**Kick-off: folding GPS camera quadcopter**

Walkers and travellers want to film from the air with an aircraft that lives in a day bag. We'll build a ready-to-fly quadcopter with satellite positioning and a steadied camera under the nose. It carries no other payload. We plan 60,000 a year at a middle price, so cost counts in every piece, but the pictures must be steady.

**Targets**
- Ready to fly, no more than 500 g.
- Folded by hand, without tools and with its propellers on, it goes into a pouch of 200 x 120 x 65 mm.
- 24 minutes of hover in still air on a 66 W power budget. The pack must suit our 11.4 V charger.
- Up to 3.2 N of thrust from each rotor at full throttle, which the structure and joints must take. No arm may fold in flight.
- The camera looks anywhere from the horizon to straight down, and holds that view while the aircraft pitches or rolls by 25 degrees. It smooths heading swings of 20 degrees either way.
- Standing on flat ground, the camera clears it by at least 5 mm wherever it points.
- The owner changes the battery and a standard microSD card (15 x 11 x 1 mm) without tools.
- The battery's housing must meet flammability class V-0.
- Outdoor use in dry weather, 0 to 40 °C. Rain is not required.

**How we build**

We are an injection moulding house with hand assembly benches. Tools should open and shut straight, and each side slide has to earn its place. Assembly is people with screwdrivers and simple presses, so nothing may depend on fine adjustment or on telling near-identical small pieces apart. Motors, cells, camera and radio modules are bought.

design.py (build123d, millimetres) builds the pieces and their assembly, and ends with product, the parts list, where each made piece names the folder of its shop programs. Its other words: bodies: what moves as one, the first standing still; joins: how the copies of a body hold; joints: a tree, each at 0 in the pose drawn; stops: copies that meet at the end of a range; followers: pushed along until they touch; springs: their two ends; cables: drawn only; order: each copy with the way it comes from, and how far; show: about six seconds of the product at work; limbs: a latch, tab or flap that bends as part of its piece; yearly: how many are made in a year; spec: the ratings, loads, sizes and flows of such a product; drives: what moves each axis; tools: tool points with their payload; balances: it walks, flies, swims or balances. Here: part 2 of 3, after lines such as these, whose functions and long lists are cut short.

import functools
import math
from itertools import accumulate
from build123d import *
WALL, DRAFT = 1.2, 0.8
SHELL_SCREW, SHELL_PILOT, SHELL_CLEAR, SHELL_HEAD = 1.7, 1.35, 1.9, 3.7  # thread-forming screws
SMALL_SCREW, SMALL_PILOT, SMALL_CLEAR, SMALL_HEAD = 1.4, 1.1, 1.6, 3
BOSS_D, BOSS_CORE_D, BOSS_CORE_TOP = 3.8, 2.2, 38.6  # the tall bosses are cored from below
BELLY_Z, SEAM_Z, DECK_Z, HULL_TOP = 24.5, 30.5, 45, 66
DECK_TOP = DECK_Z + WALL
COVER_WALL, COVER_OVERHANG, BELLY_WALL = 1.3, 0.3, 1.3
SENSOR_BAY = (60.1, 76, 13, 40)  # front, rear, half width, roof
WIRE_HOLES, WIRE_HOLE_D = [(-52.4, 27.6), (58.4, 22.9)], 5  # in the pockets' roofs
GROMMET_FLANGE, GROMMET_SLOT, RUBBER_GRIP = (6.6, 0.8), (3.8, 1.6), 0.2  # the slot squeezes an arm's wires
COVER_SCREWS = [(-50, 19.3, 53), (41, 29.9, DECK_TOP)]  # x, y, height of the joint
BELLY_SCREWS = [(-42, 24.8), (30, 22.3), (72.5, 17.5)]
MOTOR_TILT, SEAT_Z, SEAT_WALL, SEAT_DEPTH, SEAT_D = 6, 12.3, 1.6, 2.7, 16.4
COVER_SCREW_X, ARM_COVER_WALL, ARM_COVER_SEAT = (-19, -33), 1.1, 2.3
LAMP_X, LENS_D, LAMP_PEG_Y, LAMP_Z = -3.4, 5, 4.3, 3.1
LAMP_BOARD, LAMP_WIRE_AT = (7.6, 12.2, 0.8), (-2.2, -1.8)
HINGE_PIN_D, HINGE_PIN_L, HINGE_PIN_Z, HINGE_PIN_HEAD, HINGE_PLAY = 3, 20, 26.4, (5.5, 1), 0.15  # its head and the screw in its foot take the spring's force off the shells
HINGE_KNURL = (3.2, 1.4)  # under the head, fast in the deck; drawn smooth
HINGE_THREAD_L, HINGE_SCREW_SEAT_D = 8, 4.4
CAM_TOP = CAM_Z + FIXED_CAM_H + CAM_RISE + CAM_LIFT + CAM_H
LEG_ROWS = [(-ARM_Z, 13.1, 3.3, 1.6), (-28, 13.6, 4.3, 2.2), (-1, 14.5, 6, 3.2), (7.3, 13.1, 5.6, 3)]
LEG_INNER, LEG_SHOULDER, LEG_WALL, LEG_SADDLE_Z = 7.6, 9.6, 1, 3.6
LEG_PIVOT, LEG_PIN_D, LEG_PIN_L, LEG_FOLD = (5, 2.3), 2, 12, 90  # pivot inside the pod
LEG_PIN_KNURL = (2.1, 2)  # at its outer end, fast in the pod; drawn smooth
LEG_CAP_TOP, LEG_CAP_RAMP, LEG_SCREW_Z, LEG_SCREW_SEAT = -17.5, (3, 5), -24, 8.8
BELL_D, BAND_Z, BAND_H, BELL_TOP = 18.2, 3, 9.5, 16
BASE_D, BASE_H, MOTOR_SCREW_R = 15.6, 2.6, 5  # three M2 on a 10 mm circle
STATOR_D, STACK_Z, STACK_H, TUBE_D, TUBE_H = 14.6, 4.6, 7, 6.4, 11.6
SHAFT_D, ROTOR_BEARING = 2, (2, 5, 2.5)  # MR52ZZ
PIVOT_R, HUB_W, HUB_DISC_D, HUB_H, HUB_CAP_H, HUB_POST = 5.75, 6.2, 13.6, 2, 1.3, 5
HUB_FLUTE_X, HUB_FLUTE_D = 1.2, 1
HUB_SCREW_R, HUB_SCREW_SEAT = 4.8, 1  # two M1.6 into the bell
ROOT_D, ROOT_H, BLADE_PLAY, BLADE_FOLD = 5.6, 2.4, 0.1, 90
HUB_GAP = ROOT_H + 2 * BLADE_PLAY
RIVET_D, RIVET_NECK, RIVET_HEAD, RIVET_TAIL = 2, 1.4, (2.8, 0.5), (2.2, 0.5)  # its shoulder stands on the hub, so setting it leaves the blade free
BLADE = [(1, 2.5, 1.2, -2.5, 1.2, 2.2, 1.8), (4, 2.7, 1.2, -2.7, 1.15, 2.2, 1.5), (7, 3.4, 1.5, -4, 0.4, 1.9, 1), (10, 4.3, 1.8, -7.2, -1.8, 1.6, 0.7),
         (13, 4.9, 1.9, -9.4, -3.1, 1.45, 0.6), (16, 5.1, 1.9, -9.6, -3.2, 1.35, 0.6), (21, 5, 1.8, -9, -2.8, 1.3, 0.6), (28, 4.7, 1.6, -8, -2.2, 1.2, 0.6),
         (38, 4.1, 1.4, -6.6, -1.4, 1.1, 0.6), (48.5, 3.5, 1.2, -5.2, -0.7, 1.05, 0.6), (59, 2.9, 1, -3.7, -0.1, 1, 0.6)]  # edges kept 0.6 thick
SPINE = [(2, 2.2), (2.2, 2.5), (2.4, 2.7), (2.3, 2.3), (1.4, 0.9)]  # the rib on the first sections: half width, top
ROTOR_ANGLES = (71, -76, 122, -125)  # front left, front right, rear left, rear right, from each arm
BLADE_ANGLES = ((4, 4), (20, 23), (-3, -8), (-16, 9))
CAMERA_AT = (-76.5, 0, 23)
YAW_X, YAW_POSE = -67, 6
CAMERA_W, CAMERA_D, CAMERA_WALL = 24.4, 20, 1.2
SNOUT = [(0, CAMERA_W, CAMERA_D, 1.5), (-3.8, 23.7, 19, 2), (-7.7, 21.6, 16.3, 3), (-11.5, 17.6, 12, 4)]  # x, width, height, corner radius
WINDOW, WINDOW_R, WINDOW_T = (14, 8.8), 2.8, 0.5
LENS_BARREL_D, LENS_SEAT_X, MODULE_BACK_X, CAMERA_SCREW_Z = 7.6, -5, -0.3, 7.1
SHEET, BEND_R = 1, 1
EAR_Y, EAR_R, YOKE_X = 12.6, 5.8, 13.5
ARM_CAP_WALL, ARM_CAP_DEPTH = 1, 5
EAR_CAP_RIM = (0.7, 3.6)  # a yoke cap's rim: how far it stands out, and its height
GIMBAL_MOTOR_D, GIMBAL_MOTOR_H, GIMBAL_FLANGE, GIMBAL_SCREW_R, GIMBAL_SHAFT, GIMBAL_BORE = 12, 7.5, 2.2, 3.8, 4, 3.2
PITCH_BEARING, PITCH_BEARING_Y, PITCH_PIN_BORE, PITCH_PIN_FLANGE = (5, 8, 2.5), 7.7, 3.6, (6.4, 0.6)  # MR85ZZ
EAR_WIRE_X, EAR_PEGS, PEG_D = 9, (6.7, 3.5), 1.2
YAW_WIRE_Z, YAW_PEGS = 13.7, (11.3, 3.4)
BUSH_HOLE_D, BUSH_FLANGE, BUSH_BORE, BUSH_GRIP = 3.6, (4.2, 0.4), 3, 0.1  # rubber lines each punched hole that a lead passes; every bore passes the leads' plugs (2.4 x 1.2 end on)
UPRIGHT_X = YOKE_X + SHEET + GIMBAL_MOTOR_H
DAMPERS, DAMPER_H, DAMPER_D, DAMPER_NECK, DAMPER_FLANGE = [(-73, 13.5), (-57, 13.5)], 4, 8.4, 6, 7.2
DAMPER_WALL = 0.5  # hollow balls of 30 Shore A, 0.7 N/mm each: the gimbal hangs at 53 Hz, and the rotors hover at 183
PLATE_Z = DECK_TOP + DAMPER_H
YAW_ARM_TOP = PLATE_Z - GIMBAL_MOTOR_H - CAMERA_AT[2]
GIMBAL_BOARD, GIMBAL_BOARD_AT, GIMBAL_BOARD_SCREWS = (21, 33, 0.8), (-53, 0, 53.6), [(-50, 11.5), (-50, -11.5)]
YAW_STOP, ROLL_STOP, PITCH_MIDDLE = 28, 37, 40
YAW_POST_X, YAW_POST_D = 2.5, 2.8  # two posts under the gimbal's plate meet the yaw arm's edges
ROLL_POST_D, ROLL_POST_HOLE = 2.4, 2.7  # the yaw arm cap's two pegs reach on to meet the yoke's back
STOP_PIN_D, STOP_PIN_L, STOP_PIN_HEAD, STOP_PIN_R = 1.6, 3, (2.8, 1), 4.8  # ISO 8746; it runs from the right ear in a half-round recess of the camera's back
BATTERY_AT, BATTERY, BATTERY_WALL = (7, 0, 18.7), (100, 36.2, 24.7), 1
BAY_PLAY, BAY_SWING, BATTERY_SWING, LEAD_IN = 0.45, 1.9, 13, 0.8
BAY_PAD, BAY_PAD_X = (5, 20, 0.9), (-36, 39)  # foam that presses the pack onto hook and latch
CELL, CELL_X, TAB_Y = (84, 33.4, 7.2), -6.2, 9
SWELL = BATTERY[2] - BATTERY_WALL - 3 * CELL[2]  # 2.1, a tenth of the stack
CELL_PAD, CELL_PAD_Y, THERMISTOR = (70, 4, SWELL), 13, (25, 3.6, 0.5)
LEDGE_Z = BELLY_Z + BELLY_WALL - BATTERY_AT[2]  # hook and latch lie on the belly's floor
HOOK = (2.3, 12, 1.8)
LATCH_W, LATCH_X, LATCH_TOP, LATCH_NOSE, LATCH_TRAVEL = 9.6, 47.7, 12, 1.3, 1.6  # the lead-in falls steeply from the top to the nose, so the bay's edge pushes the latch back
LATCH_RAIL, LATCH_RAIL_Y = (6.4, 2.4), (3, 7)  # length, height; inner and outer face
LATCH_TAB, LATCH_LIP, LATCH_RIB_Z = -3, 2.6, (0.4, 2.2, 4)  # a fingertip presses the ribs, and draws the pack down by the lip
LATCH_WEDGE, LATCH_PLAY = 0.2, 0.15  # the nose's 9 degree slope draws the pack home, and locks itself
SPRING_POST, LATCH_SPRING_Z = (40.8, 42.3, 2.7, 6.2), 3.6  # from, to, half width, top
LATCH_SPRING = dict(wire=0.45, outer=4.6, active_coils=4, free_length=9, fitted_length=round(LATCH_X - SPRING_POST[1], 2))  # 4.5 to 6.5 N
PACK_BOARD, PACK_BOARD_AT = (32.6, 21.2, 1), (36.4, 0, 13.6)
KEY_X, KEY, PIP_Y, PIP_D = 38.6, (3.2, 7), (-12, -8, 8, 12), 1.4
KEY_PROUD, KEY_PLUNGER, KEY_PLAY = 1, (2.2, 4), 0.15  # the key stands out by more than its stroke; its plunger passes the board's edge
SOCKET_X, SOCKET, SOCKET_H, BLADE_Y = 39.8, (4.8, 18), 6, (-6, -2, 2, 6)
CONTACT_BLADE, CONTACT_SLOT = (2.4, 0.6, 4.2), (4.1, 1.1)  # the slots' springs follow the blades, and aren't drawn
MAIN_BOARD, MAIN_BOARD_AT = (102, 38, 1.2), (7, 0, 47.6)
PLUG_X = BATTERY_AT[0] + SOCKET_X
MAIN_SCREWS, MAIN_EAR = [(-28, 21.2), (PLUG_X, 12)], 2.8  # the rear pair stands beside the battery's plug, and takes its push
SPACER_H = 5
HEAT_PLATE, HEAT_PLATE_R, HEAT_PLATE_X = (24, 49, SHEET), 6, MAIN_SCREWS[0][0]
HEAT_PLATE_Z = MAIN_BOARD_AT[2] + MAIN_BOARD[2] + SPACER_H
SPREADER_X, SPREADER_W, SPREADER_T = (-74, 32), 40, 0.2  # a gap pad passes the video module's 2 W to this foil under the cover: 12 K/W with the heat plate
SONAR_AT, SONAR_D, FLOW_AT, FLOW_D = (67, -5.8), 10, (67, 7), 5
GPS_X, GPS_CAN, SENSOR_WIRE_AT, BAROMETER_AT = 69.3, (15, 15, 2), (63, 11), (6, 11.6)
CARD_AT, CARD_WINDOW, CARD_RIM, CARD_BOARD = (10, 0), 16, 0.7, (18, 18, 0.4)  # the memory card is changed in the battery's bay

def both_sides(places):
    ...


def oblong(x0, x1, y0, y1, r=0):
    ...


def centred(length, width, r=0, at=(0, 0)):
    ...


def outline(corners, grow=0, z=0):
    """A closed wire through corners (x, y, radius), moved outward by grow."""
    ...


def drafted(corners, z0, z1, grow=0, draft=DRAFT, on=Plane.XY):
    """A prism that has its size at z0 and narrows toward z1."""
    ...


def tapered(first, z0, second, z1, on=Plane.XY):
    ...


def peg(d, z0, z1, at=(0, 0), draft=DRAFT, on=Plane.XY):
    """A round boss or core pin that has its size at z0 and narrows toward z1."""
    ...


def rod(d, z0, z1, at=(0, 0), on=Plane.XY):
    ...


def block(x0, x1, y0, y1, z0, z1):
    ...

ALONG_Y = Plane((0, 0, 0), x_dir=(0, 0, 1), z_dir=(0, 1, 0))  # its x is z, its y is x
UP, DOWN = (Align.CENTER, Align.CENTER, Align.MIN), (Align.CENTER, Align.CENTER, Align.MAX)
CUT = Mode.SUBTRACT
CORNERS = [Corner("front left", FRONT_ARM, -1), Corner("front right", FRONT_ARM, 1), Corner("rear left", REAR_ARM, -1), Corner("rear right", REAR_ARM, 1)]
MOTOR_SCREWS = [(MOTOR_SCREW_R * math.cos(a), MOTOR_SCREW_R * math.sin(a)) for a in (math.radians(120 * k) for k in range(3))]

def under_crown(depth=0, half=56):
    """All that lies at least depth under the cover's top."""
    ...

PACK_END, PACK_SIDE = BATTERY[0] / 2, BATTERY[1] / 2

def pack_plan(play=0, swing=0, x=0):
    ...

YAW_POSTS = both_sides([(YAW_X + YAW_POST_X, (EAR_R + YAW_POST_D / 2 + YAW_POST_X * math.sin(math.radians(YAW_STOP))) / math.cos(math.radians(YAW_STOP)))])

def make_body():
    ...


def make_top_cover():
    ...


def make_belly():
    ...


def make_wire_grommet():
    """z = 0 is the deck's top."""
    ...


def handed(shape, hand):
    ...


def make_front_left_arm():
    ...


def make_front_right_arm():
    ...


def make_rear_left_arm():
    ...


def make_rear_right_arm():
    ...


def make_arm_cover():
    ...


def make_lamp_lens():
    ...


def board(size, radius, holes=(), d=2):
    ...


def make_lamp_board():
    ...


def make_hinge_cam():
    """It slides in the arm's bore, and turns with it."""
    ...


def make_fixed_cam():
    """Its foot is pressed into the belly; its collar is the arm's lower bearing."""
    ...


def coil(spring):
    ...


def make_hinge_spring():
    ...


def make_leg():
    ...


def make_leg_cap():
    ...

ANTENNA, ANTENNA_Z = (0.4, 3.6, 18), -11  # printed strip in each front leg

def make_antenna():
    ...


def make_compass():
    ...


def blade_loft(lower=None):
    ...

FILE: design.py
def blade_spine():
    """The rib that runs from the root out onto the blade's back."""
    sections = []
    for (x, lead_y, lead_z, trail_y, trail_z, *_), (half, top) in zip(BLADE, SPINE):
        ends = [Vector(x, y, trail_z + (lead_z - trail_z) * (y - trail_y) / (lead_y - trail_y)) for y in (half, -half)]
        arch = Edge.make_bezier(ends[0], (x, 0, 2 * top - (ends[0].Z + ends[1].Z) / 2), ends[1])
        sections.append(Wire([arch, Edge.make_line(*ends[::-1])]))
    return Solid.make_loft(sections)


def make_ccw_blade():
    with BuildPart() as blade:
        add(blade_loft())
        add(blade_spine())
        Cylinder(ROOT_D / 2, ROOT_H, align=UP)
        Cylinder(RIVET_D / 2 + BLADE_PLAY, 10, mode=CUT)
    return blade.part


def make_cw_blade():
    return handed(make_ccw_blade(), -1)


PIVOTS = [(PIVOT_R, 0), (-PIVOT_R, 0)]
HUB_SCREWS = [(0, HUB_SCREW_R), (0, -HUB_SCREW_R)]


def make_hub():
    with BuildPart() as hub:
        with BuildSketch():
            Circle(HUB_DISC_D / 2)
            SlotCenterToCenter(2 * PIVOT_R, HUB_W)
        extrude(amount=HUB_H)
        add(drafted(centred(HUB_POST, HUB_W - 0.2, 0.5), HUB_H - 0.01, HUB_H + HUB_GAP))  # the blades' stop
        add([peg(HUB_FLUTE_D, HUB_H, HUB_H + HUB_GAP + 1, at, -DRAFT) for x in (-HUB_FLUTE_X, HUB_FLUTE_X) for at in both_sides([(x, HUB_W / 2)])], mode=CUT)
        add(rod(SHAFT_D + 0.05, -1, 10), mode=CUT)  # pilot on the motor's shaft
        add([rod(RIVET_NECK + 0.1, -1, 5, at) for at in PIVOTS], mode=CUT)
        add([rod(RIVET_TAIL[0] + 0.6, -1, RIVET_TAIL[1] + 0.1, at) for at in PIVOTS], mode=CUT)
        add([rod(1.8, -1, 3, at) for at in HUB_SCREWS], mode=CUT)
        add([rod(3.2, HUB_SCREW_SEAT, 3, at) for at in HUB_SCREWS], mode=CUT)
    return hub.part


def make_hub_cap():
    with BuildPart() as cap:
        with BuildSketch():
            SlotCenterToCenter(2 * PIVOT_R, HUB_W)
        extrude(amount=HUB_CAP_H)
        fillet(cap.edges().group_by(Axis.Z)[-1], 0.4)
        add(rod(SHAFT_D - 0.05, 0, -1.2))  # spigot in the hub's post
        add([rod(RIVET_D + 0.1, -1, 5, at) for at in PIVOTS], mode=CUT)
        add([rod(RIVET_HEAD[0] + 0.2, HUB_CAP_H - 0.3, 5, at) for at in PIVOTS], mode=CUT)
    return cap.part


RIVET_SEAT = HUB_H + HUB_GAP + HUB_CAP_H - 0.3
RIVET_SHOULDER, RIVET_GRIP = RIVET_SEAT - HUB_H, RIVET_SEAT - RIVET_TAIL[1] - 0.1


def make_blade_rivet():
    with BuildPart() as rivet:
        Cylinder(RIVET_HEAD[0] / 2, RIVET_HEAD[1], align=UP)
        fillet(rivet.edges().group_by(Axis.Z)[-1], 0.2)
        Cylinder(RIVET_D / 2, RIVET_SHOULDER, align=DOWN)
        Cylinder(RIVET_NECK / 2, RIVET_GRIP, align=DOWN)
        with Locations((0, 0, -RIVET_GRIP)):
            Cylinder(RIVET_TAIL[0] / 2, RIVET_TAIL[1], align=DOWN)
    return rivet.part


# ================================================================ Rotor motor (bought)
def make_motor_base():
    with BuildPart() as base:
        Cylinder(BASE_D / 2, BASE_H, align=UP)
        with PolarLocations(BASE_D / 2, len(MOTOR_SCREWS), 60):
            Cylinder(2.6, 10, mode=CUT)
        Cylinder(TUBE_D / 2, TUBE_H, align=UP)
        add([rod(2, -1, 5, at) for at in MOTOR_SCREWS], mode=CUT)
        add([rod(4, 0, TUBE_H), rod(ROTOR_BEARING[1], -1, ROTOR_BEARING[2]), rod(ROTOR_BEARING[1], TUBE_H - ROTOR_BEARING[2], 20)], mode=CUT)
    return base.part


def wound_stator(outer, bore, z, height, coil_rise):
    """Nine teeth, each with its coil."""
    depth = (outer - bore) / 2
    with BuildPart() as stator:
        with BuildSketch(Plane.XY.offset(z)):
            Circle(outer / 2)
            with PolarLocations(outer / 2, 9, 20):
                Rectangle(1.4 * depth, 0.7, mode=CUT)
            Circle(bore / 2, mode=CUT)
        extrude(amount=height)
        with BuildSketch(Plane.XY.offset(z - coil_rise)):
            with PolarLocations(bore / 2 + 0.55 * depth, 9):
                RectangleRounded(0.55 * depth, 0.15 * outer, 0.4)
        extrude(amount=height + 2 * coil_rise)
    return stator.part


def make_motor_windings():
    return wound_stator(STATOR_D, TUBE_D, STACK_Z, STACK_H, 1.1)


def make_motor_bearing():
    return ring(*ROTOR_BEARING, 0.04)


def ring(bore, outer, width, play=0):
    with BuildPart() as part:
        Cylinder(outer / 2, width, align=UP)
        Cylinder((bore + play) / 2, width, align=UP, mode=CUT)
    return part.part


def make_motor_band():
    with BuildPart() as band:
        add(Pos(0, 0, BAND_Z) * ring(BELL_D - 1.2, BELL_D, BAND_H))
        with BuildSketch(Plane.XY.offset(STACK_Z - 0.3)):
            with PolarLocations(STATOR_D / 2 + 0.85, 12):
                Rectangle(1.2, 3.2)  # twelve magnets
        extrude(amount=STACK_H + 0.6)
    return band.part


def make_motor_bell():
    foot = BAND_Z + BAND_H
    with BuildPart() as bell:
        with BuildSketch(Plane.XZ):
            Polygon((0, foot + 0.5), (6.6, foot + 0.5), (6.6, BELL_TOP - 1.6), (BELL_D / 2 - 1.1, BELL_TOP - 1.6), (BELL_D / 2 - 0.8, foot), (BELL_D / 2, foot),
                    (BELL_D / 2 - 0.1, BELL_TOP - 1.5), (BELL_D / 2 - 1.6, BELL_TOP), (0, BELL_TOP), align=None)
        revolve(axis=Axis.Z)
        with BuildSketch(Plane.XY.offset(foot)):
            with PolarLocations(6.3, 6):
                RectangleRounded(3.6, 3.2, 0.9)  # cooling windows
        extrude(amount=5, mode=CUT)
        add(rod(SHAFT_D, -1.2, BELL_TOP + 1.6))
        add(rod(3.8, -0.55, -0.1))  # retaining clip
        add(rod(3, TUBE_H + 0.05, foot + 1))
        add([rod(1.6, foot, BELL_TOP + 1, at) for at in HUB_SCREWS], mode=CUT)
    return bell.part


# ================================================================ Gimbal
GIMBAL_SCREWS = [(0, GIMBAL_SCREW_R), (0, -GIMBAL_SCREW_R)]


def make_gimbal_stator():
    """With the Hall sensors that read the rotor's magnet."""
    with BuildPart() as stator:
        Cylinder(GIMBAL_MOTOR_D / 2, GIMBAL_FLANGE, align=UP)
        Cylinder(2.6, GIMBAL_MOTOR_H - GIMBAL_FLANGE - 0.05, align=UP)
        add(wound_stator(9.4, 5, GIMBAL_FLANGE + 0.7, 1.7, 0.4))
        add([rod(1.6, -1, GIMBAL_FLANGE + 0.1, at) for at in GIMBAL_SCREWS], mode=CUT)
        Cylinder(GIMBAL_SHAFT / 2 + 0.02, 20, mode=CUT)
    return stator.part


def make_gimbal_rotor():
    top = GIMBAL_MOTOR_H - GIMBAL_FLANGE
    with BuildPart() as rotor:
        add(rod(GIMBAL_MOTOR_D, GIMBAL_FLANGE + 0.2, GIMBAL_MOTOR_H))
        add(rod(9.8, 0, top), mode=CUT)
        add(rod(GIMBAL_SHAFT, 0.2, top + 1))  # hollow shaft
        add([rod(1.6, top - 0.1, 10, at) for at in GIMBAL_SCREWS], mode=CUT)
        Cylinder(GIMBAL_BORE / 2, 20, mode=CUT)
    return rotor.part


def snout(inset=0, past=0):
    sections = [Plane.YZ * outline(centred(w, h, r + 1), -inset, x + past * (k == 0) + inset * 1.5 * (k == len(SNOUT) - 1)) for k, (x, w, h, r) in enumerate(SNOUT)]
    return Solid.make_loft(sections)


def barrel(inset=0, past=0):
    """The camera's back, a half barrel about the pitch axis."""
    w, h, r = SNOUT[0][1:]
    radius = CAMERA_D / 2 - inset
    sections = []
    for angle in (0, 15, 30, 45, 60, 74):
        x, high = radius * math.sin(math.radians(angle)), 2 * radius * math.cos(math.radians(angle))
        sections.append(Plane.YZ * outline(centred(w - 2 * inset - 0.16 * x, high, min(r + 1 - inset, 0.4 * high)), 0, x - past * (angle == 0)))
    return Solid.make_loft(sections)


def camera_bores(reach=CAMERA_W):
    """The seats on the pitch axis: the motor's rotor on the left, the bearing on the right."""
    bore, outer, width = PITCH_BEARING
    rotor_end = GIMBAL_MOTOR_H - EAR_Y
    return [rod(GIMBAL_MOTOR_D + 0.6, -reach, GIMBAL_FLANGE + 0.5 - EAR_Y, on=ALONG_Y), rod(GIMBAL_MOTOR_D + 0.04, -EAR_Y, rotor_end, on=ALONG_Y),
            rod(outer + 0.04, PITCH_BEARING_Y, PITCH_BEARING_Y + width, on=ALONG_Y), rod(outer - 1.2, PITCH_BEARING_Y - 2, reach, on=ALONG_Y)]


def camera_half(shape, side):
    """The shell with the ribs that cradle motor and bearing; side -1 is the front."""
    with BuildPart() as room:
        add(shape(CAMERA_WALL, 0.5))
        add(drafted(centred(1.2, 30, 0, (-7.5, 0)), side * 14, 0, 0.1, on=Plane.YZ), mode=CUT)
        add(drafted(oblong(PITCH_BEARING_Y - 0.7, CAMERA_W, -PITCH_BEARING[1] / 2 - 1.2, PITCH_BEARING[1] / 2 + 1.2), side * 14, 0, 0.2, on=Plane.YZ), mode=CUT)
        if side < 0:
            add(peg(LENS_BARREL_D + 2.2, -14, LENS_SEAT_X, on=Plane.YZ), mode=CUT)
            add([peg(3.4, -14, 0, (0, z), on=Plane.YZ) for z in (-CAMERA_SCREW_Z, CAMERA_SCREW_Z)], mode=CUT)
        else:
            add([peg(SMALL_HEAD + 2.5, 14, 0, (0, z), on=Plane.YZ) for z in (-CAMERA_SCREW_Z, CAMERA_SCREW_Z)], mode=CUT)
    with BuildPart() as half:
        add(shape())
        add(room.part, mode=CUT)
        add(camera_bores(), mode=CUT)
    return half.part


def make_camera_front():
    face = SNOUT[-1][0]
    with BuildPart() as front:
        add(camera_half(snout, -1))
        add(drafted(centred(*WINDOW, WINDOW_R), face - 1, face + WINDOW_T, 0.08, 0, Plane.YZ), mode=CUT)
        add(peg(LENS_BARREL_D + 0.2, LENS_SEAT_X + 1, face, draft=0.5, on=Plane.YZ), mode=CUT)
        add([rod(SMALL_PILOT, 1, -4.6, (0, z), Plane.YZ) for z in (-CAMERA_SCREW_Z, CAMERA_SCREW_Z)], mode=CUT)
    return front.part


def stop_recess():
    """In the back half only: the front half's face ends it both ways."""
    return rod(2 * STOP_PIN_R + STOP_PIN_D + 0.6, EAR_Y + SHEET - STOP_PIN_L - 0.2, CAMERA_W, on=ALONG_Y)


def make_camera_back():
    with BuildPart() as back:
        add(camera_half(barrel, 1))
        add(stop_recess(), mode=CUT)
        add([peg(SMALL_HEAD + 0.2, 12, 1.2, (0, z), 0.55, Plane.YZ) for z in (-CAMERA_SCREW_Z, CAMERA_SCREW_Z)], mode=CUT)
        add([rod(SMALL_CLEAR, -1, 3, (0, z), Plane.YZ) for z in (-CAMERA_SCREW_Z, CAMERA_SCREW_Z)], mode=CUT)
    return back.part


def make_camera_window():
    with BuildPart() as glass:
        with BuildSketch(Plane.YZ):
            RectangleRounded(*WINDOW, WINDOW_R)
        extrude(amount=WINDOW_T)
    return glass.part


def make_camera_module():
    """Lens (M7 x 0.35), holder, and the sensor board with its gyroscope."""
    with BuildPart() as module:
        add(rod(LENS_BARREL_D, SNOUT[-1][0] + 1, LENS_SEAT_X, on=Plane.YZ))
        add(block(LENS_SEAT_X, MODULE_BACK_X - 1, -4.3, 4.3, -4.3, 4.3))
        add(block(MODULE_BACK_X - 1, MODULE_BACK_X, -4.7, 4.7, -5, 5))
        add(rod(4, SNOUT[-1][0], SNOUT[-1][0] + 1.4, on=Plane.YZ), mode=CUT)
    return module.part


def bent_strip(path, on):
    """A strip of the gimbal's sheet along corners of its inner face; its ends are rounded later."""
    with BuildPart() as strip:
        with BuildSketch(on):
            add(Face(outline(path, SHEET)))
            add(Face(outline(path)), mode=CUT)
        extrude(amount=EAR_R, both=True)
    return strip.part


STOP_PIN_AT = (STOP_PIN_R * math.sin(math.radians(PITCH_MIDDLE)), STOP_PIN_R * math.cos(math.radians(PITCH_MIDDLE)))  # z, x


def make_roll_yoke():
    with BuildPart() as yoke:
        add(bent_strip(oblong(-20, YOKE_X, -EAR_Y, EAR_Y, BEND_R), Plane.XY))
        with BuildSketch(Plane.XZ):
            Rectangle(30, 30, align=(Align.MAX, Align.CENTER))
            Circle(EAR_R, mode=CUT)
        extrude(amount=20, both=True, mode=CUT)
        add([rod(BUSH_HOLE_D, -20, 0, on=ALONG_Y), rod(PITCH_BEARING[0] + 0.05, 0, 20, on=ALONG_Y), rod(STOP_PIN_D, 0, 20, STOP_PIN_AT, ALONG_Y)], mode=CUT)
        add([rod(1.8, -20, 0, (z, 0), ALONG_Y) for z in (-GIMBAL_SCREW_R, GIMBAL_SCREW_R)], mode=CUT)
        add([rod(PEG_D, -20, 20, (side * EAR_PEGS[1], EAR_PEGS[0]), ALONG_Y) for side in (-1, 1)], mode=CUT)
        add(rod(BUSH_HOLE_D, -20, 20, (0, EAR_WIRE_X), ALONG_Y), mode=CUT)
        add(rod(BUSH_HOLE_D, YOKE_X - 1, 20, on=Plane.YZ), mode=CUT)
        add([rod(1.8, YOKE_X - 1, 20, at, Plane.YZ) for at in GIMBAL_SCREWS], mode=CUT)
    return yoke.part


YAW_REACH = YAW_X - CAMERA_AT[0]


def make_yaw_arm():
    under = YAW_ARM_TOP - SHEET
    with BuildPart() as link:
        add(bent_strip(oblong(-20, UPRIGHT_X, -20, under, BEND_R), Plane.XZ))
        with BuildPart(mode=Mode.INTERSECT):
            add(block(YAW_REACH, 30, -10, 10, 0, 30))
            add([rod(2 * EAR_R, under - 1, 30, (YAW_REACH, 0)), rod(2 * EAR_R, UPRIGHT_X - 1, 30, on=Plane.YZ)])
        add([rod(BUSH_HOLE_D, under - 1, 30, (YAW_REACH, 0)), *(rod(BUSH_HOLE_D, UPRIGHT_X - 1, 30, (0, z), Plane.YZ) for z in (0, YAW_WIRE_Z))], mode=CUT)
        add([rod(1.8, under - 1, 30, (YAW_REACH, y)) for y in (-GIMBAL_SCREW_R, GIMBAL_SCREW_R)], mode=CUT)
        add([rod(1.8, UPRIGHT_X - 1, 30, at[::-1], Plane.YZ) for at in GIMBAL_SCREWS], mode=CUT)
        add([rod(ROLL_POST_HOLE, UPRIGHT_X - 1, 30, (side * YAW_PEGS[1], YAW_PEGS[0]), Plane.YZ) for side in (-1, 1)], mode=CUT)
    return link.part


def cap_plan(length):
    r = EAR_R + 0.1
    return [(-r, -r, r - 0.05), (length, -r, 0.6), (length, r, 0.6), (-r, r, r - 0.05)]


def cap_cup(length, rim, inset=0, past=0):
    """A cap's outside, stepped if it has a rim; with an inset, what lies that far under it."""
    step, height = rim
    with BuildPart() as cup:
        add(drafted(cap_plan(length), -past, ARM_CAP_DEPTH - inset, ARM_CAP_WALL + 0.1 - inset - step, 2))
        if not inset:
            fillet(cup.edges().group_by(Axis.Z)[-1], 0.6)
        if step:
            add(drafted(cap_plan(length), -past, height - inset, ARM_CAP_WALL + 0.1 - inset, 2))
    return cup.part


def arm_cap(length, rim, pegs, peg_d, reach):
    """A cup over a gimbal arm, its screws and wires; z = 0 is the sheet's inner face."""
    with BuildPart() as cap:
        add(cap_cup(length, rim))
        add(cap_cup(length, rim, ARM_CAP_WALL, 0.1), mode=CUT)
        add([peg(peg_d + 1, ARM_CAP_DEPTH - 0.5, SHEET, at) for at in both_sides([pegs])])
        add([peg(peg_d, reach, SHEET + 0.1, at, -0.55) for at in both_sides([pegs])])
    return cap.part


EAR_CAP_L, YAW_CAP_L, NO_RIM = YOKE_X + SHEET + 0.1, YAW_ARM_TOP + 0.1, (0, 0)


def make_ear_cap():
    return arm_cap(EAR_CAP_L, EAR_CAP_RIM, EAR_PEGS, PEG_D - 0.1, 0.05)


def make_yaw_cap():
    return arm_cap(YAW_CAP_L, NO_RIM, YAW_PEGS, ROLL_POST_D, YOKE_X - UPRIGHT_X)


PITCH_PIN_L = EAR_Y + SHEET - PITCH_BEARING_Y


def make_pitch_pin():
    """Hollow, for the camera's wires."""
    with BuildPart() as pin:
        Cylinder(PITCH_PIN_FLANGE[0] / 2, PITCH_PIN_FLANGE[1], align=DOWN)
        Cylinder(PITCH_BEARING[0] / 2 - 0.005, PITCH_PIN_L, align=UP)
        chamfer(pin.edges().group_by(Axis.Z)[-1], 0.2)
        Cylinder(PITCH_PIN_BORE / 2, 20, mode=CUT)
    return pin.part


def make_stop_pin():
    """Its three grooves are left off."""
    with BuildPart() as pin:
        Cylinder(STOP_PIN_HEAD[0] / 2, STOP_PIN_HEAD[1], align=UP)
        fillet(pin.edges().group_by(Axis.Z)[-1], 0.9)
        Cylinder(STOP_PIN_D / 2, STOP_PIN_L, align=DOWN)
        chamfer(pin.edges().group_by(Axis.Z)[0], 0.2)
    return pin.part


def make_lead_bush():
    with BuildPart() as bush:
        Cylinder(BUSH_FLANGE[0] / 2, BUSH_FLANGE[1], align=UP)
        Cylinder((BUSH_HOLE_D + BUSH_GRIP) / 2, SHEET - 0.1, align=DOWN)
        Cylinder(BUSH_BORE / 2, 10, mode=CUT)
    return bush.part


def make_pitch_bearing_inner():
    return ring(PITCH_BEARING[0], 6.4, PITCH_BEARING[2])


def make_pitch_bearing_outer():
    return ring(6.46, *PITCH_BEARING[1:])


PLATE_RIM, YAW_LEAD_X = DAMPER_NECK / 2 + WALL, YAW_X - 5


def make_gimbal_plate():
    """In the product's x and y; z = 0 is its underside."""
    front, rear, half = DAMPERS[0][0] - PLATE_RIM, DAMPERS[1][0] + PLATE_RIM, DAMPERS[0][1] + PLATE_RIM
    tail = GIMBAL_BOARD_SCREWS[0][0] + 3
    seat = GIMBAL_BOARD_AT[2] - PLATE_Z
    with BuildPart() as plate:
        with BuildSketch():
            side = [(front, half, PLATE_RIM - 0.1), (rear, half, 3.4), (rear, 14, 0.2), (tail, 14, 2)]
            add(Face(outline(side + [(x, -y, r) for x, y, r in side[::-1]])))
            with Locations(*both_sides(DAMPERS)):
                Circle(DAMPER_NECK / 2, mode=CUT)
            with Locations((YAW_X, 0)):
                Circle(2, mode=CUT)
                with Locations(*GIMBAL_SCREWS):
                    Circle(0.9, mode=CUT)
            with Locations((YAW_LEAD_X, 0)):
                Circle(GIMBAL_BORE / 2, mode=CUT)  # the yaw motor's lead
        extrude(amount=WALL)
        add([peg(3.4, 0.5, seat, at) for at in GIMBAL_BOARD_SCREWS])
        add([peg(YAW_POST_D, -GIMBAL_MOTOR_H - SHEET, 0.5, at, -0.55) for at in YAW_POSTS])
        add([rod(SMALL_PILOT, -1, 10, at) for at in GIMBAL_BOARD_SCREWS], mode=CUT)
    return plate.part


def damper_hollow(past=0):
    bore, belly = DAMPER_NECK / 2 - DAMPER_WALL, DAMPER_D / 2 - DAMPER_WALL
    low, high = -WALL - 1 - past, DAMPER_H + WALL + 1 + past
    with BuildPart() as hollow:
        with BuildSketch(Plane.XZ):
            with BuildLine():
                Polyline((bore, 0.3), (bore, low), (0, low), (0, high), (bore, high), (bore, DAMPER_H - 0.3))
                ThreePointArc((bore, DAMPER_H - 0.3), (belly, DAMPER_H / 2), (bore, 0.3))
            make_face()
        revolve(axis=Axis.Z)
    return hollow.part


def make_damper():
    neck, flange = DAMPER_NECK / 2, DAMPER_FLANGE / 2
    with BuildPart() as damper:
        with BuildSketch(Plane.XZ):
            with BuildLine():
                Polyline((neck + 0.1, 0), (neck, 0), (neck, -WALL), (flange, -WALL), (neck, -WALL - 1), (0, -WALL - 1), (0, DAMPER_H + WALL + 1),
                         (neck, DAMPER_H + WALL + 1), (flange, DAMPER_H + WALL), (neck, DAMPER_H + WALL), (neck, DAMPER_H), (neck + 0.1, DAMPER_H))
                ThreePointArc((neck + 0.1, DAMPER_H), (DAMPER_D / 2, DAMPER_H / 2), (neck + 0.1, 0))
            make_face()
        revolve(axis=Axis.Z)
        add(damper_hollow(1), mode=CUT)
    return damper.part


GIMBAL_BOARD_HOLES = [(x - GIMBAL_BOARD_AT[0], y) for x, y in GIMBAL_BOARD_SCREWS]


def make_gimbal_board():
    return board(GIMBAL_BOARD, 2, GIMBAL_BOARD_HOLES, SMALL_CLEAR)


# ================================================================ Battery
PACK, PACK_INSIDE = pack_plan(), PACK_END - BATTERY_WALL - 0.2
RAIL_X, RAIL_TOP = PACK_INSIDE - LATCH_RAIL[0], BATTERY_WALL + LATCH_RAIL[1]


def pack_solid(inset=0, past=0):
    return drafted(PACK, BATTERY[2] + past, inset, -inset, 0.55)


def latch_slot():
    """The notch in which the latch runs: through the floor, and up the end wall, where the lid's tongue shuts it."""
    half = LATCH_W / 2 + LATCH_PLAY
    return drafted(oblong(LATCH_X - LATCH_TRAVEL, PACK_END + 2, -half, half), -0.1, BATTERY[2] + 1, 0, -0.55)


def pack_hook():
    reach, width, height = HOOK
    return tapered(oblong(-width / 2, width / 2, LEDGE_Z, LEDGE_Z + height), 0.6 - PACK_END, oblong(0.3 - width / 2, width / 2 - 0.3, LEDGE_Z + 0.04, LEDGE_Z + height - 0.7), -PACK_END - reach, Plane.YZ)


def make_battery_case():
    x, half = PACK_BOARD_AT[0], PACK_SIDE - 0.5
    with BuildPart() as room:
        add(pack_solid(BATTERY_WALL, 1))
        add(drafted(oblong(*SPRING_POST[:2], -SPRING_POST[2], SPRING_POST[2]), SPRING_POST[3], 0, -0.02, -0.55), mode=CUT)
        add([drafted(oblong(x + PACK_BOARD[2] + 0.2, x + PACK_BOARD[2] + 1.1, side * (half - 1.8), side * 30), 12, 0, 0, -0.55) for side in (-1, 1)], mode=CUT)  # the board lies behind these
        add([drafted(oblong(x - 0.3, x + PACK_BOARD[2] + 0.5, side * (half - 2.4), side * 30), PACK_BOARD_AT[2] - PACK_BOARD[1] / 2, 0, 0, -0.55) for side in (-1, 1)], mode=CUT)
    with BuildPart() as case:
        add(pack_solid())
        chamfer(case.edges().group_by(Axis.Z)[0], 0.6)
        add(pack_hook())
        add(room.part, mode=CUT)
        add(latch_slot(), mode=CUT)
        add(drafted(centred(*KEY, 1.2, (KEY_X, 0)), -1, 2, 0.1, 0), mode=CUT)
        add([rod(PIP_D, -1, 2, (KEY_X, y)) for y in PIP_Y], mode=CUT)
    return case.part


def make_battery_lid():
    with BuildPart() as spigot:
        add(drafted(PACK, 0.01, -0.8, -BATTERY_WALL - 0.08))
        add(drafted(PACK, -1, 0.1, -2 * BATTERY_WALL - 0.1), mode=CUT)
        add(block(PACK_BOARD_AT[0] - 0.4, PACK_BOARD_AT[0] + PACK_BOARD[2] + 0.4, -30, 30, -2, 1), mode=CUT)
    with BuildPart() as lid:
        add(drafted(PACK, 0, BATTERY_WALL))
        chamfer(lid.edges().group_by(Axis.Z)[-1], LEAD_IN - 0.1)
        add(spigot.part)
        half, outer = LATCH_W / 2, LATCH_RAIL_Y[1]
        add(drafted(oblong(PACK_INSIDE - 0.9, PACK_END - 0.05, -half - 0.28, half + 0.28), 0.01, LATCH_TOP + LATCH_PLAY - BATTERY[2], 0, 0.55))  # the tongue holds the latch's nose down
        add([drafted(oblong(RAIL_X + 0.1, PACK_INSIDE - 0.1, side * (half + 0.1), side * (outer - 0.4)), 0.01, RAIL_TOP + LATCH_PLAY - BATTERY[2], 0, 0.55) for side in (-1, 1)])  # and these ribs its rails
        add(drafted(centred(*SOCKET, 0.6, (SOCKET_X, 0)), -2, 2, 0.15, 0), mode=CUT)
    return lid.part


def make_battery_latch():
    """x = 0 is its back, where the spring bears; z is the battery's."""
    face, tip, lip = PACK_END - 0.2 - LATCH_X, PACK_END + BAY_SWING + LATCH_NOSE - LATCH_X, PACK_END + LATCH_LIP - LATCH_X
    ribs = [p for z in LATCH_RIB_Z for p in ((face, z - 0.5), (face + 0.4, z), (face, z + 0.5))]
    with BuildPart() as latch:
        with BuildSketch(Plane.XZ):
            Polygon((0, LATCH_TAB), (lip, LATCH_TAB + 0.1), (lip, LATCH_TAB + 1.1), (face, LATCH_TAB + 1.6), *ribs, (face, LEDGE_Z - 0.03), (tip - LATCH_NOSE, LEDGE_Z),
                    (tip, LEDGE_Z + LATCH_WEDGE), (tip, LEDGE_Z + LATCH_WEDGE + 0.3), (face + 0.4, LATCH_TOP - 0.03), (0, LATCH_TOP), align=None)
        extrude(amount=LATCH_W / 2, both=True)
        for side in (-1, 1):
            rail = oblong(side * LATCH_RAIL_Y[0], side * LATCH_RAIL_Y[1], BATTERY_WALL + 0.02, RAIL_TOP)
            add(drafted(rail, PACK_INSIDE - 0.03 - LATCH_X, RAIL_X - LATCH_X, 0, 0.55, Plane.YZ))
        add(rod(LATCH_SPRING["outer"] - 2 * LATCH_SPRING["wire"] - 0.3, 0, -1.5, (0, LATCH_SPRING_Z), Plane.YZ))
    return latch.part


def make_latch_spring():
    return coil(LATCH_SPRING)


def make_battery_keypad():
    """The power key and the four light pipes of the charge gauge."""
    with BuildPart() as pad:
        add(drafted(centred(KEY[0] + 1, 2 * PIP_Y[-1] + 3, 1), BATTERY_WALL, BATTERY_WALL + 0.8, 0, 0))
        add(drafted(centred(*KEY, 1.2), BATTERY_WALL + 0.1, -KEY_PROUD, 0, 0))
        add([rod(PIP_D + RUBBER_GRIP, BATTERY_WALL + 0.1, 0.1, (0, y)) for y in PIP_Y])
        add(drafted(centred(*KEY_PLUNGER, 0.4), BATTERY_WALL, PACK_BOARD_AT[2] - PACK_BOARD[1] / 2 - KEY_PLAY, 0, 0))
    return pad.part


def make_battery_board():
    return board(PACK_BOARD, 1)


def make_cell():
    with BuildPart() as cell:
        Box(*CELL, align=UP)
        fillet(cell.edges().filter_by(Axis.X), 1.2)
        add([block(0, PACK_BOARD_AT[0] - CELL_X, y - 2.5, y + 2.5, CELL[2] / 2 - 0.8, CELL[2] / 2 + 0.8) for y in (-TAB_Y, TAB_Y)])
    return cell.part


def slab(size):
    with BuildPart() as part:
        Box(*size, align=UP)
    return part.part


def make_cell_pad():
    """Foam 3 thick along the top cell's edges, drawn as the lid presses it."""
    return slab(CELL_PAD)


def make_bay_pad():
    return slab(BAY_PAD)


def make_thermistor():
    """A film that is taped to the top cell; its two legs end on the board's back."""
    return slab(THERMISTOR)


def make_battery_socket():
    with BuildPart() as socket:
        add(drafted(centred(*SOCKET, 0.6), 0, -SOCKET_H, 0, 0))
        add([drafted(centred(*CONTACT_SLOT, 0, (0, y)), 1, -CONTACT_BLADE[2] - 0.2, 0, 0) for y in BLADE_Y], mode=CUT)
    return socket.part


PLUG_H = MAIN_BOARD_AT[2] - DECK_Z


def make_battery_plug():
    with BuildPart() as plug:
        add(drafted(centred(*SOCKET, 0.6), 0, -PLUG_H, 0, 0))
        add([drafted(centred(*CONTACT_BLADE[:2], 0, (0, y)), -1, -PLUG_H - CONTACT_BLADE[2], 0, 0) for y in BLADE_Y])
        chamfer(plug.edges().group_by(Axis.Z)[0], 0.2)
    return plug.part


# ================================================================ Electronics
MAIN_HOLES = [(x - MAIN_BOARD_AT[0], y) for x, y in both_sides(MAIN_SCREWS)]

HEAT_HOLES = both_sides([(MAIN_SCREWS[0][0] - HEAT_PLATE_X, MAIN_SCREWS[0][1])])
VIDEO, VIDEO_CAN, VIDEO_CAN_X, VIDEO_LEAD_Z = (23, 30, 3.2), (16, 18), -2.5, HEAT_PLATE_Z + SHEET + 1.7


def main_board_corners():
    """An oblong with an ear for each front screw."""
    x, y = MAIN_BOARD[0] / 2, MAIN_BOARD[1] / 2
    hole_x, hole_y = MAIN_HOLES[1]
    side = [(-x, y, 1.5), (hole_x - MAIN_EAR, y, 1), (hole_x - MAIN_EAR, hole_y + MAIN_EAR, 2.5), (hole_x + MAIN_EAR, hole_y + MAIN_EAR, 2.5), (hole_x + MAIN_EAR, y, 1), (x, y, 1.5)]
    return side + [(x, -y, r) for x, y, r in side[::-1]]


def make_main_board():
    with BuildPart() as bare:
        with BuildSketch():
            add(Face(outline(main_board_corners())))
            with Locations(*MAIN_HOLES[:2]):
                Circle(1, mode=CUT)
            with Locations(*MAIN_HOLES[2:]):
                Circle(SMALL_CLEAR / 2, mode=CUT)
        extrude(amount=MAIN_BOARD[2])
    return bare.part


def make_heat_plate():
    return board(HEAT_PLATE, HEAT_PLATE_R, HEAT_HOLES)


def make_spacer():
    return ring(2.2, 4, SPACER_H)


def make_video_module():
    """Encoder and 5 GHz radio between two shield cans; the lower lies on the heat plate."""
    with BuildPart() as module:
        Box(VIDEO[0] - 2, VIDEO[1] - 3, 1.3, align=UP)
        with Locations((0, 0, 1.3)):
            Box(VIDEO[0], VIDEO[1], 0.8, align=UP)
            with Locations((VIDEO_CAN_X, 0, 0.8)):
                Box(*VIDEO_CAN, VIDEO[2] - 2.1, align=UP)
    return module.part


def make_gap_pad():
    """It lies on the video module's upper can, and is drawn as the cover presses it."""
    with BuildPart() as pad:
        add(drafted(centred(*VIDEO_CAN, 0, (HEAT_PLATE_X + VIDEO_CAN_X, 0)), HEAT_PLATE_Z + SHEET + VIDEO[2], HULL_TOP, 0, 0))
        add(under_crown(COVER_WALL + SPREADER_T), mode=Mode.INTERSECT)
    return pad.part


def make_heat_spreader():
    """The foil as it lies in the cover, clear of the screws' bosses."""
    with BuildPart() as foil:
        add(drafted(oblong(*SPREADER_X, -SPREADER_W / 2, SPREADER_W / 2, 5), DECK_Z, HULL_TOP, 0, 0))
        add([rod(BOSS_D + 2, 0, HULL_TOP, (x, y)) for x, y, _ in both_sides(COVER_SCREWS[:1])], mode=CUT)
        add(under_crown(COVER_WALL), mode=Mode.INTERSECT)
        add(under_crown(COVER_WALL + SPREADER_T), mode=CUT)
    return foil.part


def make_card_socket():
    """A hinged holder for a microSD card (15 x 11 x 1), under its stiffened flexible board."""
    with BuildPart() as socket:
        Box(*CARD_BOARD, align=UP)
        Box(14.5, 13.8, 1.8, align=DOWN)
    return socket.part


def make_barometer_foam():
    """It keeps the cooling draught off the barometer, and is drawn as it lies over it."""
    with BuildPart() as foam:
        Box(4, 5, 3, align=UP)
        Box(2.8, 3, 1.1, align=UP, mode=CUT)
    return foam.part


def make_gps_module():
    """The receiver in a shield can under an 18 mm ceramic patch."""
    with BuildPart() as module:
        Box(*GPS_CAN, align=UP)
        with Locations((0, 0, 2)):
            Box(18, 18, 0.8, align=UP)
        with BuildSketch(Plane.XY.offset(2.8)):
            RectangleRounded(18, 18, 2)
        extrude(amount=4)
    return module.part


def sensor(d, length, board_size):
    """A round head that looks down, with its board on top."""
    with BuildPart() as module:
        Cylinder(d / 2, length, align=UP)
        with Locations((0, 0, length)):
            Box(*board_size, align=UP)
        Cylinder(d / 2 - 1, 0.4, align=UP, mode=CUT)
    return module.part


SENSOR_HEAD = BELLY_WALL + 3


def make_sonar():
    return sensor(SONAR_D, SENSOR_HEAD, (12, 12, 4))


def make_flow_sensor():
    return sensor(FLOW_D, SENSOR_HEAD, (11, 9, 4))


# ================================================================ Standard screws and pins
def pan_screw(d, length, head, high, pointed=False):
    with BuildPart() as screw:
        Cylinder(head / 2, high, align=UP)
        fillet(screw.edges().group_by(Axis.Z)[-1], high / 2)
        Cylinder(d / 2, length, align=DOWN)
        chamfer(screw.edges().group_by(Axis.Z)[0], 0.35 * d if pointed else 0.12 * d)
        with Locations((0, 0, high)):
            Box(0.55 * head, 0.12 * head, high, mode=CUT)
            Box(0.12 * head, 0.55 * head, high, mode=CUT)
    return screw.part


def make_shell_screw(length):
    return pan_screw(SHELL_SCREW, length, 3.2, 1.4, True)


def make_small_screw(length):
    return pan_screw(SMALL_SCREW, length, 2.7, 1.15, True)


def make_motor_screw():
    """It also closes the foot of each hinge pin."""
    return pan_screw(2, 4, 4, 1.6)


def make_gimbal_screw():
    return pan_screw(1.6, 3, 3.2, 1.3)


def make_hub_screw():
    with BuildPart() as screw:
        Cylinder(1.5, 1.6, align=UP)
        Cylinder(0.8, 3, align=DOWN)
        chamfer(screw.edges().group_by(Axis.Z)[0] + screw.edges().group_by(Axis.Z)[-1], 0.15)
        with BuildSketch(Plane.XY.offset(1.6)):
            RegularPolygon(0.75, 6, major_radius=False)
        extrude(amount=-0.9, mode=CUT)
    return screw.part


def make_hinge_pin():
    with BuildPart() as pin:
        Cylinder(HINGE_PIN_D / 2, HINGE_PIN_L, align=UP)
        chamfer(pin.edges().group_by(Axis.Z)[0], 0.3)
        Cylinder(1, HINGE_THREAD_L, align=UP, mode=CUT)
        with Locations((0, 0, HINGE_PIN_L)):
            Cylinder(HINGE_KNURL[0] / 2, HINGE_KNURL[1], align=DOWN)
            Cylinder(HINGE_PIN_HEAD[0] / 2, HINGE_PIN_HEAD[1], align=UP)
        with Locations((0, 0, HINGE_PIN_L + HINGE_PIN_HEAD[1])):
            Box(0.6, HINGE_PIN_HEAD[0] + 1, HINGE_PIN_HEAD[1], mode=CUT)
    return pin.part


def make_leg_pin():
    with BuildPart() as pin:
        Cylinder(LEG_PIN_D / 2, LEG_PIN_L, align=UP)
        chamfer(pin.edges().group_by(Axis.Z)[0], 0.2)
        with Locations((0, 0, LEG_PIN_L)):
            Cylinder(LEG_PIN_KNURL[0] / 2, LEG_PIN_KNURL[1], align=DOWN)
    return pin.part


# ================================================================ Places
def facing(origin, x_dir, z_dir):
    return Plane(origin, x_dir=x_dir, z_dir=z_dir).location


FLIP = Rot(180, 0, 0)
YAW_AXIS = Pos(YAW_X, 0, CAMERA_AT[2])
GIMBAL = YAW_AXIS * Rot(0, 0, YAW_POSE) * Pos(-YAW_REACH, 0, 0)
PITCH_MOTOR = GIMBAL * facing((0, -EAR_Y, 0), (1, 0, 0), (0, 1, 0))
ROLL_MOTOR = GIMBAL * facing((UPRIGHT_X, 0, 0), (0, 1, 0), (-1, 0, 0))
YAW_MOTOR = Pos(YAW_X, 0, PLATE_Z) * FLIP
STATORS, GIMBAL_ROTORS = [YAW_MOTOR, ROLL_MOTOR * Rot(0, 0, 90), PITCH_MOTOR], [YAW_MOTOR * Rot(0, 0, -YAW_POSE), ROLL_MOTOR, PITCH_MOTOR]
BATTERY_PLACE = Pos(BATTERY_AT)
ROTORS = [c.motor * Rot(0, 0, angle) for c, angle in zip(CORNERS, ROTOR_ANGLES)]
HUBS = [rotor * Pos(0, 0, BELL_TOP) for rotor in ROTORS]
BLADES = [[hub * Rot(0, 0, 180 * k) * Pos(PIVOT_R, 0, HUB_H + BLADE_PLAY) * Rot(0, 0, angle) for k, angle in enumerate(angles)] for hub, angles in zip(HUBS, BLADE_ANGLES)]
LEG_LEAN = math.degrees(math.atan2(LEG_ROWS[2][1] - LEG_ROWS[1][1], LEG_ROWS[2][0] - LEG_ROWS[1][0]))
YAW_BUSHES = [GIMBAL * facing((YAW_REACH, 0, YAW_ARM_TOP - SHEET), (1, 0, 0), (0, 0, -1)), *(GIMBAL * facing((UPRIGHT_X + SHEET, 0, z), (0, 1, 0), (1, 0, 0)) for z in (0, YAW_WIRE_Z))]
YOKE_BUSHES = [GIMBAL * facing((YOKE_X, 0, 0), (0, 1, 0), (-1, 0, 0)),
               *(GIMBAL * facing((x, side * (EAR_Y + SHEET), 0), (1, 0, 0), (0, side, 0)) for x, side in ((0, -1), (EAR_WIRE_X, -1), (EAR_WIRE_X, 1)))]
LEG_STRIP = Pos(LEG_ROWS[2][1] - LEG_WALL - 0.01, 0, LEG_ROWS[2][0]) * Rot(0, LEG_LEAN, 0) * Pos(0, 0, ANTENNA_Z)
STACK_TOP = BATTERY[2] - SWELL

if __name__ == "__main__":
    cam, fixed_cam, hinge_spring, hinge_pin, leg_pin = make_hinge_cam(), make_fixed_cam(), make_hinge_spring(), make_hinge_pin(), make_leg_pin()
    arm_cover, lens, lamp_board, leg, leg_cap, antenna = make_arm_cover(), make_lamp_lens(), make_lamp_board(), make_leg(), make_leg_cap(), make_antenna()
    base, windings, bearing, band, bell = make_motor_base(), make_motor_windings(), make_motor_bearing(), make_motor_band(), make_motor_bell()
    hub, hub_cap, cw_blade, ccw_blade, rivet = make_hub(), make_hub_cap(), make_cw_blade(), make_ccw_blade(), make_blade_rivet()
    stator, gimbal_rotor, damper, ear_cap = make_gimbal_stator(), make_gimbal_rotor(), make_damper(), make_ear_cap()
    cell, cell_pad, bay_pad, spacer = make_cell(), make_cell_pad(), make_bay_pad(), make_spacer()
    motor_screw, hub_screw, gimbal_screw = make_motor_screw(), make_hub_screw(), make_gimbal_screw()
    shell_screw, long_screw, short_screw = make_shell_screw(6), make_shell_screw(12), make_small_screw(4)
    grommet, bush = make_wire_grommet(), make_lead_bush()
    assembly = Compound(children=[
        Location() * make_body(),  # Body-1
        Location() * make_top_cover(),  # Top cover-1
        Location() * make_belly(),  # Belly cover-1
        *[Pos(x, y, SEAM_Z - BELLY_WALL) * FLIP * shell_screw for x, y in both_sides(BELLY_SCREWS)],  # Shell screw
        *[Pos(x, y, z - WALL) * FLIP * shell_screw for x, y, z in both_sides(COVER_SCREWS[:1])],  # Shell screw
        *[Pos(x, y, z - WALL) * FLIP * short_screw for x, y, z in both_sides(COVER_SCREWS[1:])],  # Short screw
        *[Pos(x, y, HEAT_PLATE_Z + HEAT_PLATE[2]) * long_screw for x, y in both_sides(MAIN_SCREWS[:1])],  # Long shell screw
        Pos(MAIN_BOARD_AT) * make_main_board(),  # Main board-1
        Pos(PLUG_X, 0, MAIN_BOARD_AT[2]) * make_battery_plug(),  # Battery plug-1
        *[Pos(x, y, HEAT_PLATE_Z - SPACER_H) * spacer for x, y in both_sides(MAIN_SCREWS[:1])],  # Spacer
        Pos(HEAT_PLATE_X, 0, HEAT_PLATE_Z) * make_heat_plate(),  # Heat plate-1
        Pos(HEAT_PLATE_X, 0, HEAT_PLATE_Z + HEAT_PLATE[2]) * make_video_module(),  # Video module-1
        Location() * make_gap_pad(),  # Gap pad-1
        Location() * make_heat_spreader(),  # Heat spreader-1
        Pos(*CARD_AT, DECK_TOP + CARD_RIM) * make_card_socket(),  # Card socket-1
        Pos(*BAROMETER_AT, MAIN_BOARD_AT[2] + MAIN_BOARD[2]) * make_barometer_foam(),  # Barometer foam-1
        *[Pos(x, y, DECK_TOP) * grommet for x, y in both_sides(WIRE_HOLES)],  # Wire grommet
        Pos(GPS_X, 0, SENSOR_BAY[3] + WALL) * make_gps_module(),  # GPS module-1
        Pos(*SONAR_AT, BELLY_Z) * make_sonar(),  # Ultrasonic sensor-1
        Pos(*FLOW_AT, BELLY_Z) * make_flow_sensor(),  # Flow sensor-1
        CORNERS[0].frame * make_front_left_arm(),  # Front left arm-1
        CORNERS[1].frame * make_front_right_arm(),  # Front right arm-1
        CORNERS[2].frame * make_rear_left_arm(),  # Rear left arm-1
        CORNERS[3].frame * make_rear_right_arm(),  # Rear right arm-1
        *[Pos(*c.hinge, CAM_TOP) * Rot(0, 0, c.heading) * FLIP * cam for c in CORNERS],  # Hinge cam
        *[c.fixed_cam * fixed_cam for c in CORNERS],  # Fixed cam
        *[Pos(*c.hinge, CAM_TOP) * hinge_spring for c in CORNERS],  # Hinge spring
        *[Pos(*c.hinge, HINGE_PIN_Z) * hinge_pin for c in CORNERS],  # Hinge pin
        *[c.frame * arm_cover for c in CORNERS],  # Arm cover
        *[c.frame * Pos(x, 0, ARM_COVER_SEAT - 1) * FLIP * short_screw for c in CORNERS for x in COVER_SCREW_X],  # Short screw
        *[c.frame * Pos(LAMP_X, 0, 0) * lens for c in CORNERS],  # Lamp lens
        *[c.frame * Pos(LAMP_X, 0, LAMP_Z + LAMP_BOARD[2]) * FLIP * lamp_board for c in CORNERS],  # Lamp board
        *[c.frame * leg for c in CORNERS],  # Leg
        *[c.frame * leg_cap for c in CORNERS],  # Leg cap
        *[c.frame * facing((LEG_SCREW_SEAT, 0, LEG_SCREW_Z), (0, 1, 0), (-1, 0, 0)) * short_screw for c in CORNERS],  # Short screw
        *[c.frame * Pos(LEG_PIVOT[0], -LEG_PIN_L / 2, LEG_PIVOT[1]) * Rot(-90, 0, 0) * leg_pin for c in CORNERS],  # Leg pin
        *[c.frame * LEG_STRIP * antenna for c in CORNERS[:2]],  # Antenna
        CORNERS[2].frame * LEG_STRIP * make_compass(),  # Compass-1
        *[c.motor * base for c in CORNERS],  # Motor base
        *[c.motor * windings for c in CORNERS],  # Motor windings
        *[c.motor * Pos(0, 0, z) * bearing for c in CORNERS for z in (0, TUBE_H - ROTOR_BEARING[2])],  # Motor bearing
        *[c.motor * Pos(x, y, -SEAT_WALL) * FLIP * motor_screw for c in CORNERS for x, y in MOTOR_SCREWS],  # Motor screw
        *[Pos(*c.hinge, HINGE_PIN_Z) * FLIP * motor_screw for c in CORNERS],  # Motor screw
        *[rotor * band for rotor in ROTORS],  # Motor magnet ring
        *[rotor * bell for rotor in ROTORS],  # Motor bell
        *[place * hub for place in HUBS],  # Hub
        *[place * Pos(0, 0, HUB_H + HUB_GAP) * hub_cap for place in HUBS],  # Hub cap
        *[place * Pos(x, y, HUB_SCREW_SEAT) * hub_screw for place in HUBS for x, y in HUB_SCREWS],  # Hub screw
        *[place * Pos(x, y, RIVET_SEAT) * rivet for place in HUBS for x, y in PIVOTS],  # Blade rivet
        *[place * cw_blade for place in BLADES[0] + BLADES[3]],  # CW blade
        *[place * ccw_blade for place in BLADES[1] + BLADES[2]],  # CCW blade
        *[Pos(x, y, DECK_TOP) * damper for x, y in both_sides(DAMPERS)],  # Damper
        Pos(0, 0, PLATE_Z) * make_gimbal_plate(),  # Gimbal plate-1
        Pos(GIMBAL_BOARD_AT) * make_gimbal_board(),  # Gimbal board-1
        *[Pos(x, y, GIMBAL_BOARD_AT[2] + GIMBAL_BOARD[2]) * short_screw for x, y in GIMBAL_BOARD_SCREWS],  # Short screw
        *[Pos(x, y, MAIN_BOARD_AT[2] + MAIN_BOARD[2]) * short_screw for x, y in both_sides(MAIN_SCREWS[1:])],  # Short screw
        *[place * stator for place in STATORS],  # Gimbal stator
        *[place * gimbal_rotor for place in GIMBAL_ROTORS],  # Gimbal rotor
        *[place * Pos(x, y, -grip) * FLIP * gimbal_screw for place, grip in zip(STATORS, (WALL, SHEET, SHEET)) for x, y in GIMBAL_SCREWS],  # Gimbal screw
        *[place * Pos(x, y, GIMBAL_MOTOR_H + SHEET) * gimbal_screw for place in GIMBAL_ROTORS[:2] for x, y in GIMBAL_SCREWS],  # Gimbal screw
        GIMBAL * make_yaw_arm(),  # Yaw arm-1
        GIMBAL * facing((UPRIGHT_X, 0, 0), (0, 0, 1), (1, 0, 0)) * make_yaw_cap(),  # Yaw arm cap-1
        GIMBAL * make_roll_yoke(),  # Roll yoke-1
        *[GIMBAL * facing((0, side * EAR_Y, 0), (1, 0, 0), (0, side, 0)) * ear_cap for side in (-1, 1)],  # Yoke cap
        GIMBAL * Pos(0, EAR_Y + SHEET, 0) * Rot(90, 0, 0) * make_pitch_pin(),  # Pitch pin-1
        GIMBAL * Pos(STOP_PIN_AT[1], EAR_Y + SHEET, STOP_PIN_AT[0]) * Rot(-90, 0, 0) * make_stop_pin(),  # Stop pin-1
        *[place * bush for place in YAW_BUSHES + YOKE_BUSHES],  # Lead bush
        GIMBAL * Pos(0, PITCH_BEARING_Y, 0) * Rot(-90, 0, 0) * make_pitch_bearing_inner(),  # Pitch bearing inner ring-1
        GIMBAL * Pos(0, PITCH_BEARING_Y, 0) * Rot(-90, 0, 0) * make_pitch_bearing_outer(),  # Pitch bearing outer ring-1
        GIMBAL * make_camera_front(),  # Camera front-1
        GIMBAL * make_camera_back(),  # Camera back-1
        GIMBAL * make_camera_module(),  # Camera module-1
        GIMBAL * Pos(SNOUT[-1][0], 0, 0) * make_camera_window(),  # Camera window-1
        *[GIMBAL * facing((1.2, 0, z), (0, 1, 0), (1, 0, 0)) * short_screw for z in (-CAMERA_SCREW_Z, CAMERA_SCREW_Z)],  # Short screw
        BATTERY_PLACE * make_battery_case(),  # Battery case-1
        BATTERY_PLACE * Pos(0, 0, BATTERY[2]) * make_battery_lid(),  # Battery lid-1
        *[BATTERY_PLACE * Pos(CELL_X, 0, BATTERY_WALL + k * CELL[2]) * cell for k in range(3)],  # Cell
        *[BATTERY_PLACE * Pos(x, y, STACK_TOP) * cell_pad for x, y in both_sides([(CELL_X, CELL_PAD_Y)])],  # Cell pad
        BATTERY_PLACE * Pos(PACK_BOARD_AT[0] - THERMISTOR[0] / 2, 0, STACK_TOP) * make_thermistor(),  # Thermistor-1
        BATTERY_PLACE * facing(PACK_BOARD_AT, (0, 1, 0), (1, 0, 0)) * make_battery_board(),  # Battery board-1
        BATTERY_PLACE * Pos(SOCKET_X, 0, BATTERY[2] + BATTERY_WALL) * make_battery_socket(),  # Battery socket-1
        BATTERY_PLACE * Pos(KEY_X, 0, 0) * make_battery_keypad(),  # Battery keypad-1
        BATTERY_PLACE * Pos(LATCH_X, 0, 0) * make_battery_latch(),  # Battery latch-1
        BATTERY_PLACE * Pos(LATCH_X, 0, LATCH_SPRING_Z) * Rot(0, -90, 0) * make_latch_spring(),  # Latch spring-1
        *[Pos(x, 0, DECK_Z) * FLIP * bay_pad for x in BAY_PAD_X],  # Bay pad
    ])


# ================================================================ The product
def made(folder, material, finish, **more):
    return {"folder": folder, "material": material, "finish": finish, **more}


def unit(name, material, finish, grams, **more):
    return {"bought": name, "material": material, "finish": finish, "grams": grams, **more}


def tapped(d, pitch, places, z0, z1):
    return [{"male": False, "d": d, "pitch": pitch, "from": [x, y, z0], "to": [x, y, z1]} for x, y in places]


GREY, BLACK = "#3d3d40 plastic", "#2b2b2d plastic"
PALE = "#a6a6aa plastic"  # marks the clockwise blades and the arms that carry them
ROTOR_MOTOR = "brushless outrunner motor 1507, 1700 KV, 6 A, shaft 2"
GIMBAL_MOTOR = "brushless gimbal motor 12 x 7.5, hollow shaft with 3.2 bore, ball bearings, Hall sensors, flat lead with 8-way plug, 5 V 0.4 A"
pieces = {
    "Body": made("body", "PC-ABS", BLACK),
    "Top cover": made("top_cover", "ABS", "#4a4a4d plastic"),
    "Belly cover": made("belly_cover", "PC-ABS", BLACK),
    "Front left arm": made("front_left_arm", "PA6-GF30", PALE),
    "Front right arm": made("front_right_arm", "PA6-GF30", GREY),
    "Rear left arm": made("rear_left_arm", "PA6-GF30", GREY),
    "Rear right arm": made("rear_right_arm", "PA6-GF30", PALE),
    "Wire grommet": made("wire_grommet", "silicone", "black rubber"),
    "Arm cover": made("arm_cover", "PC-ABS", GREY),
    "Lamp lens": made("lamp_lens", "PC", "clear"),
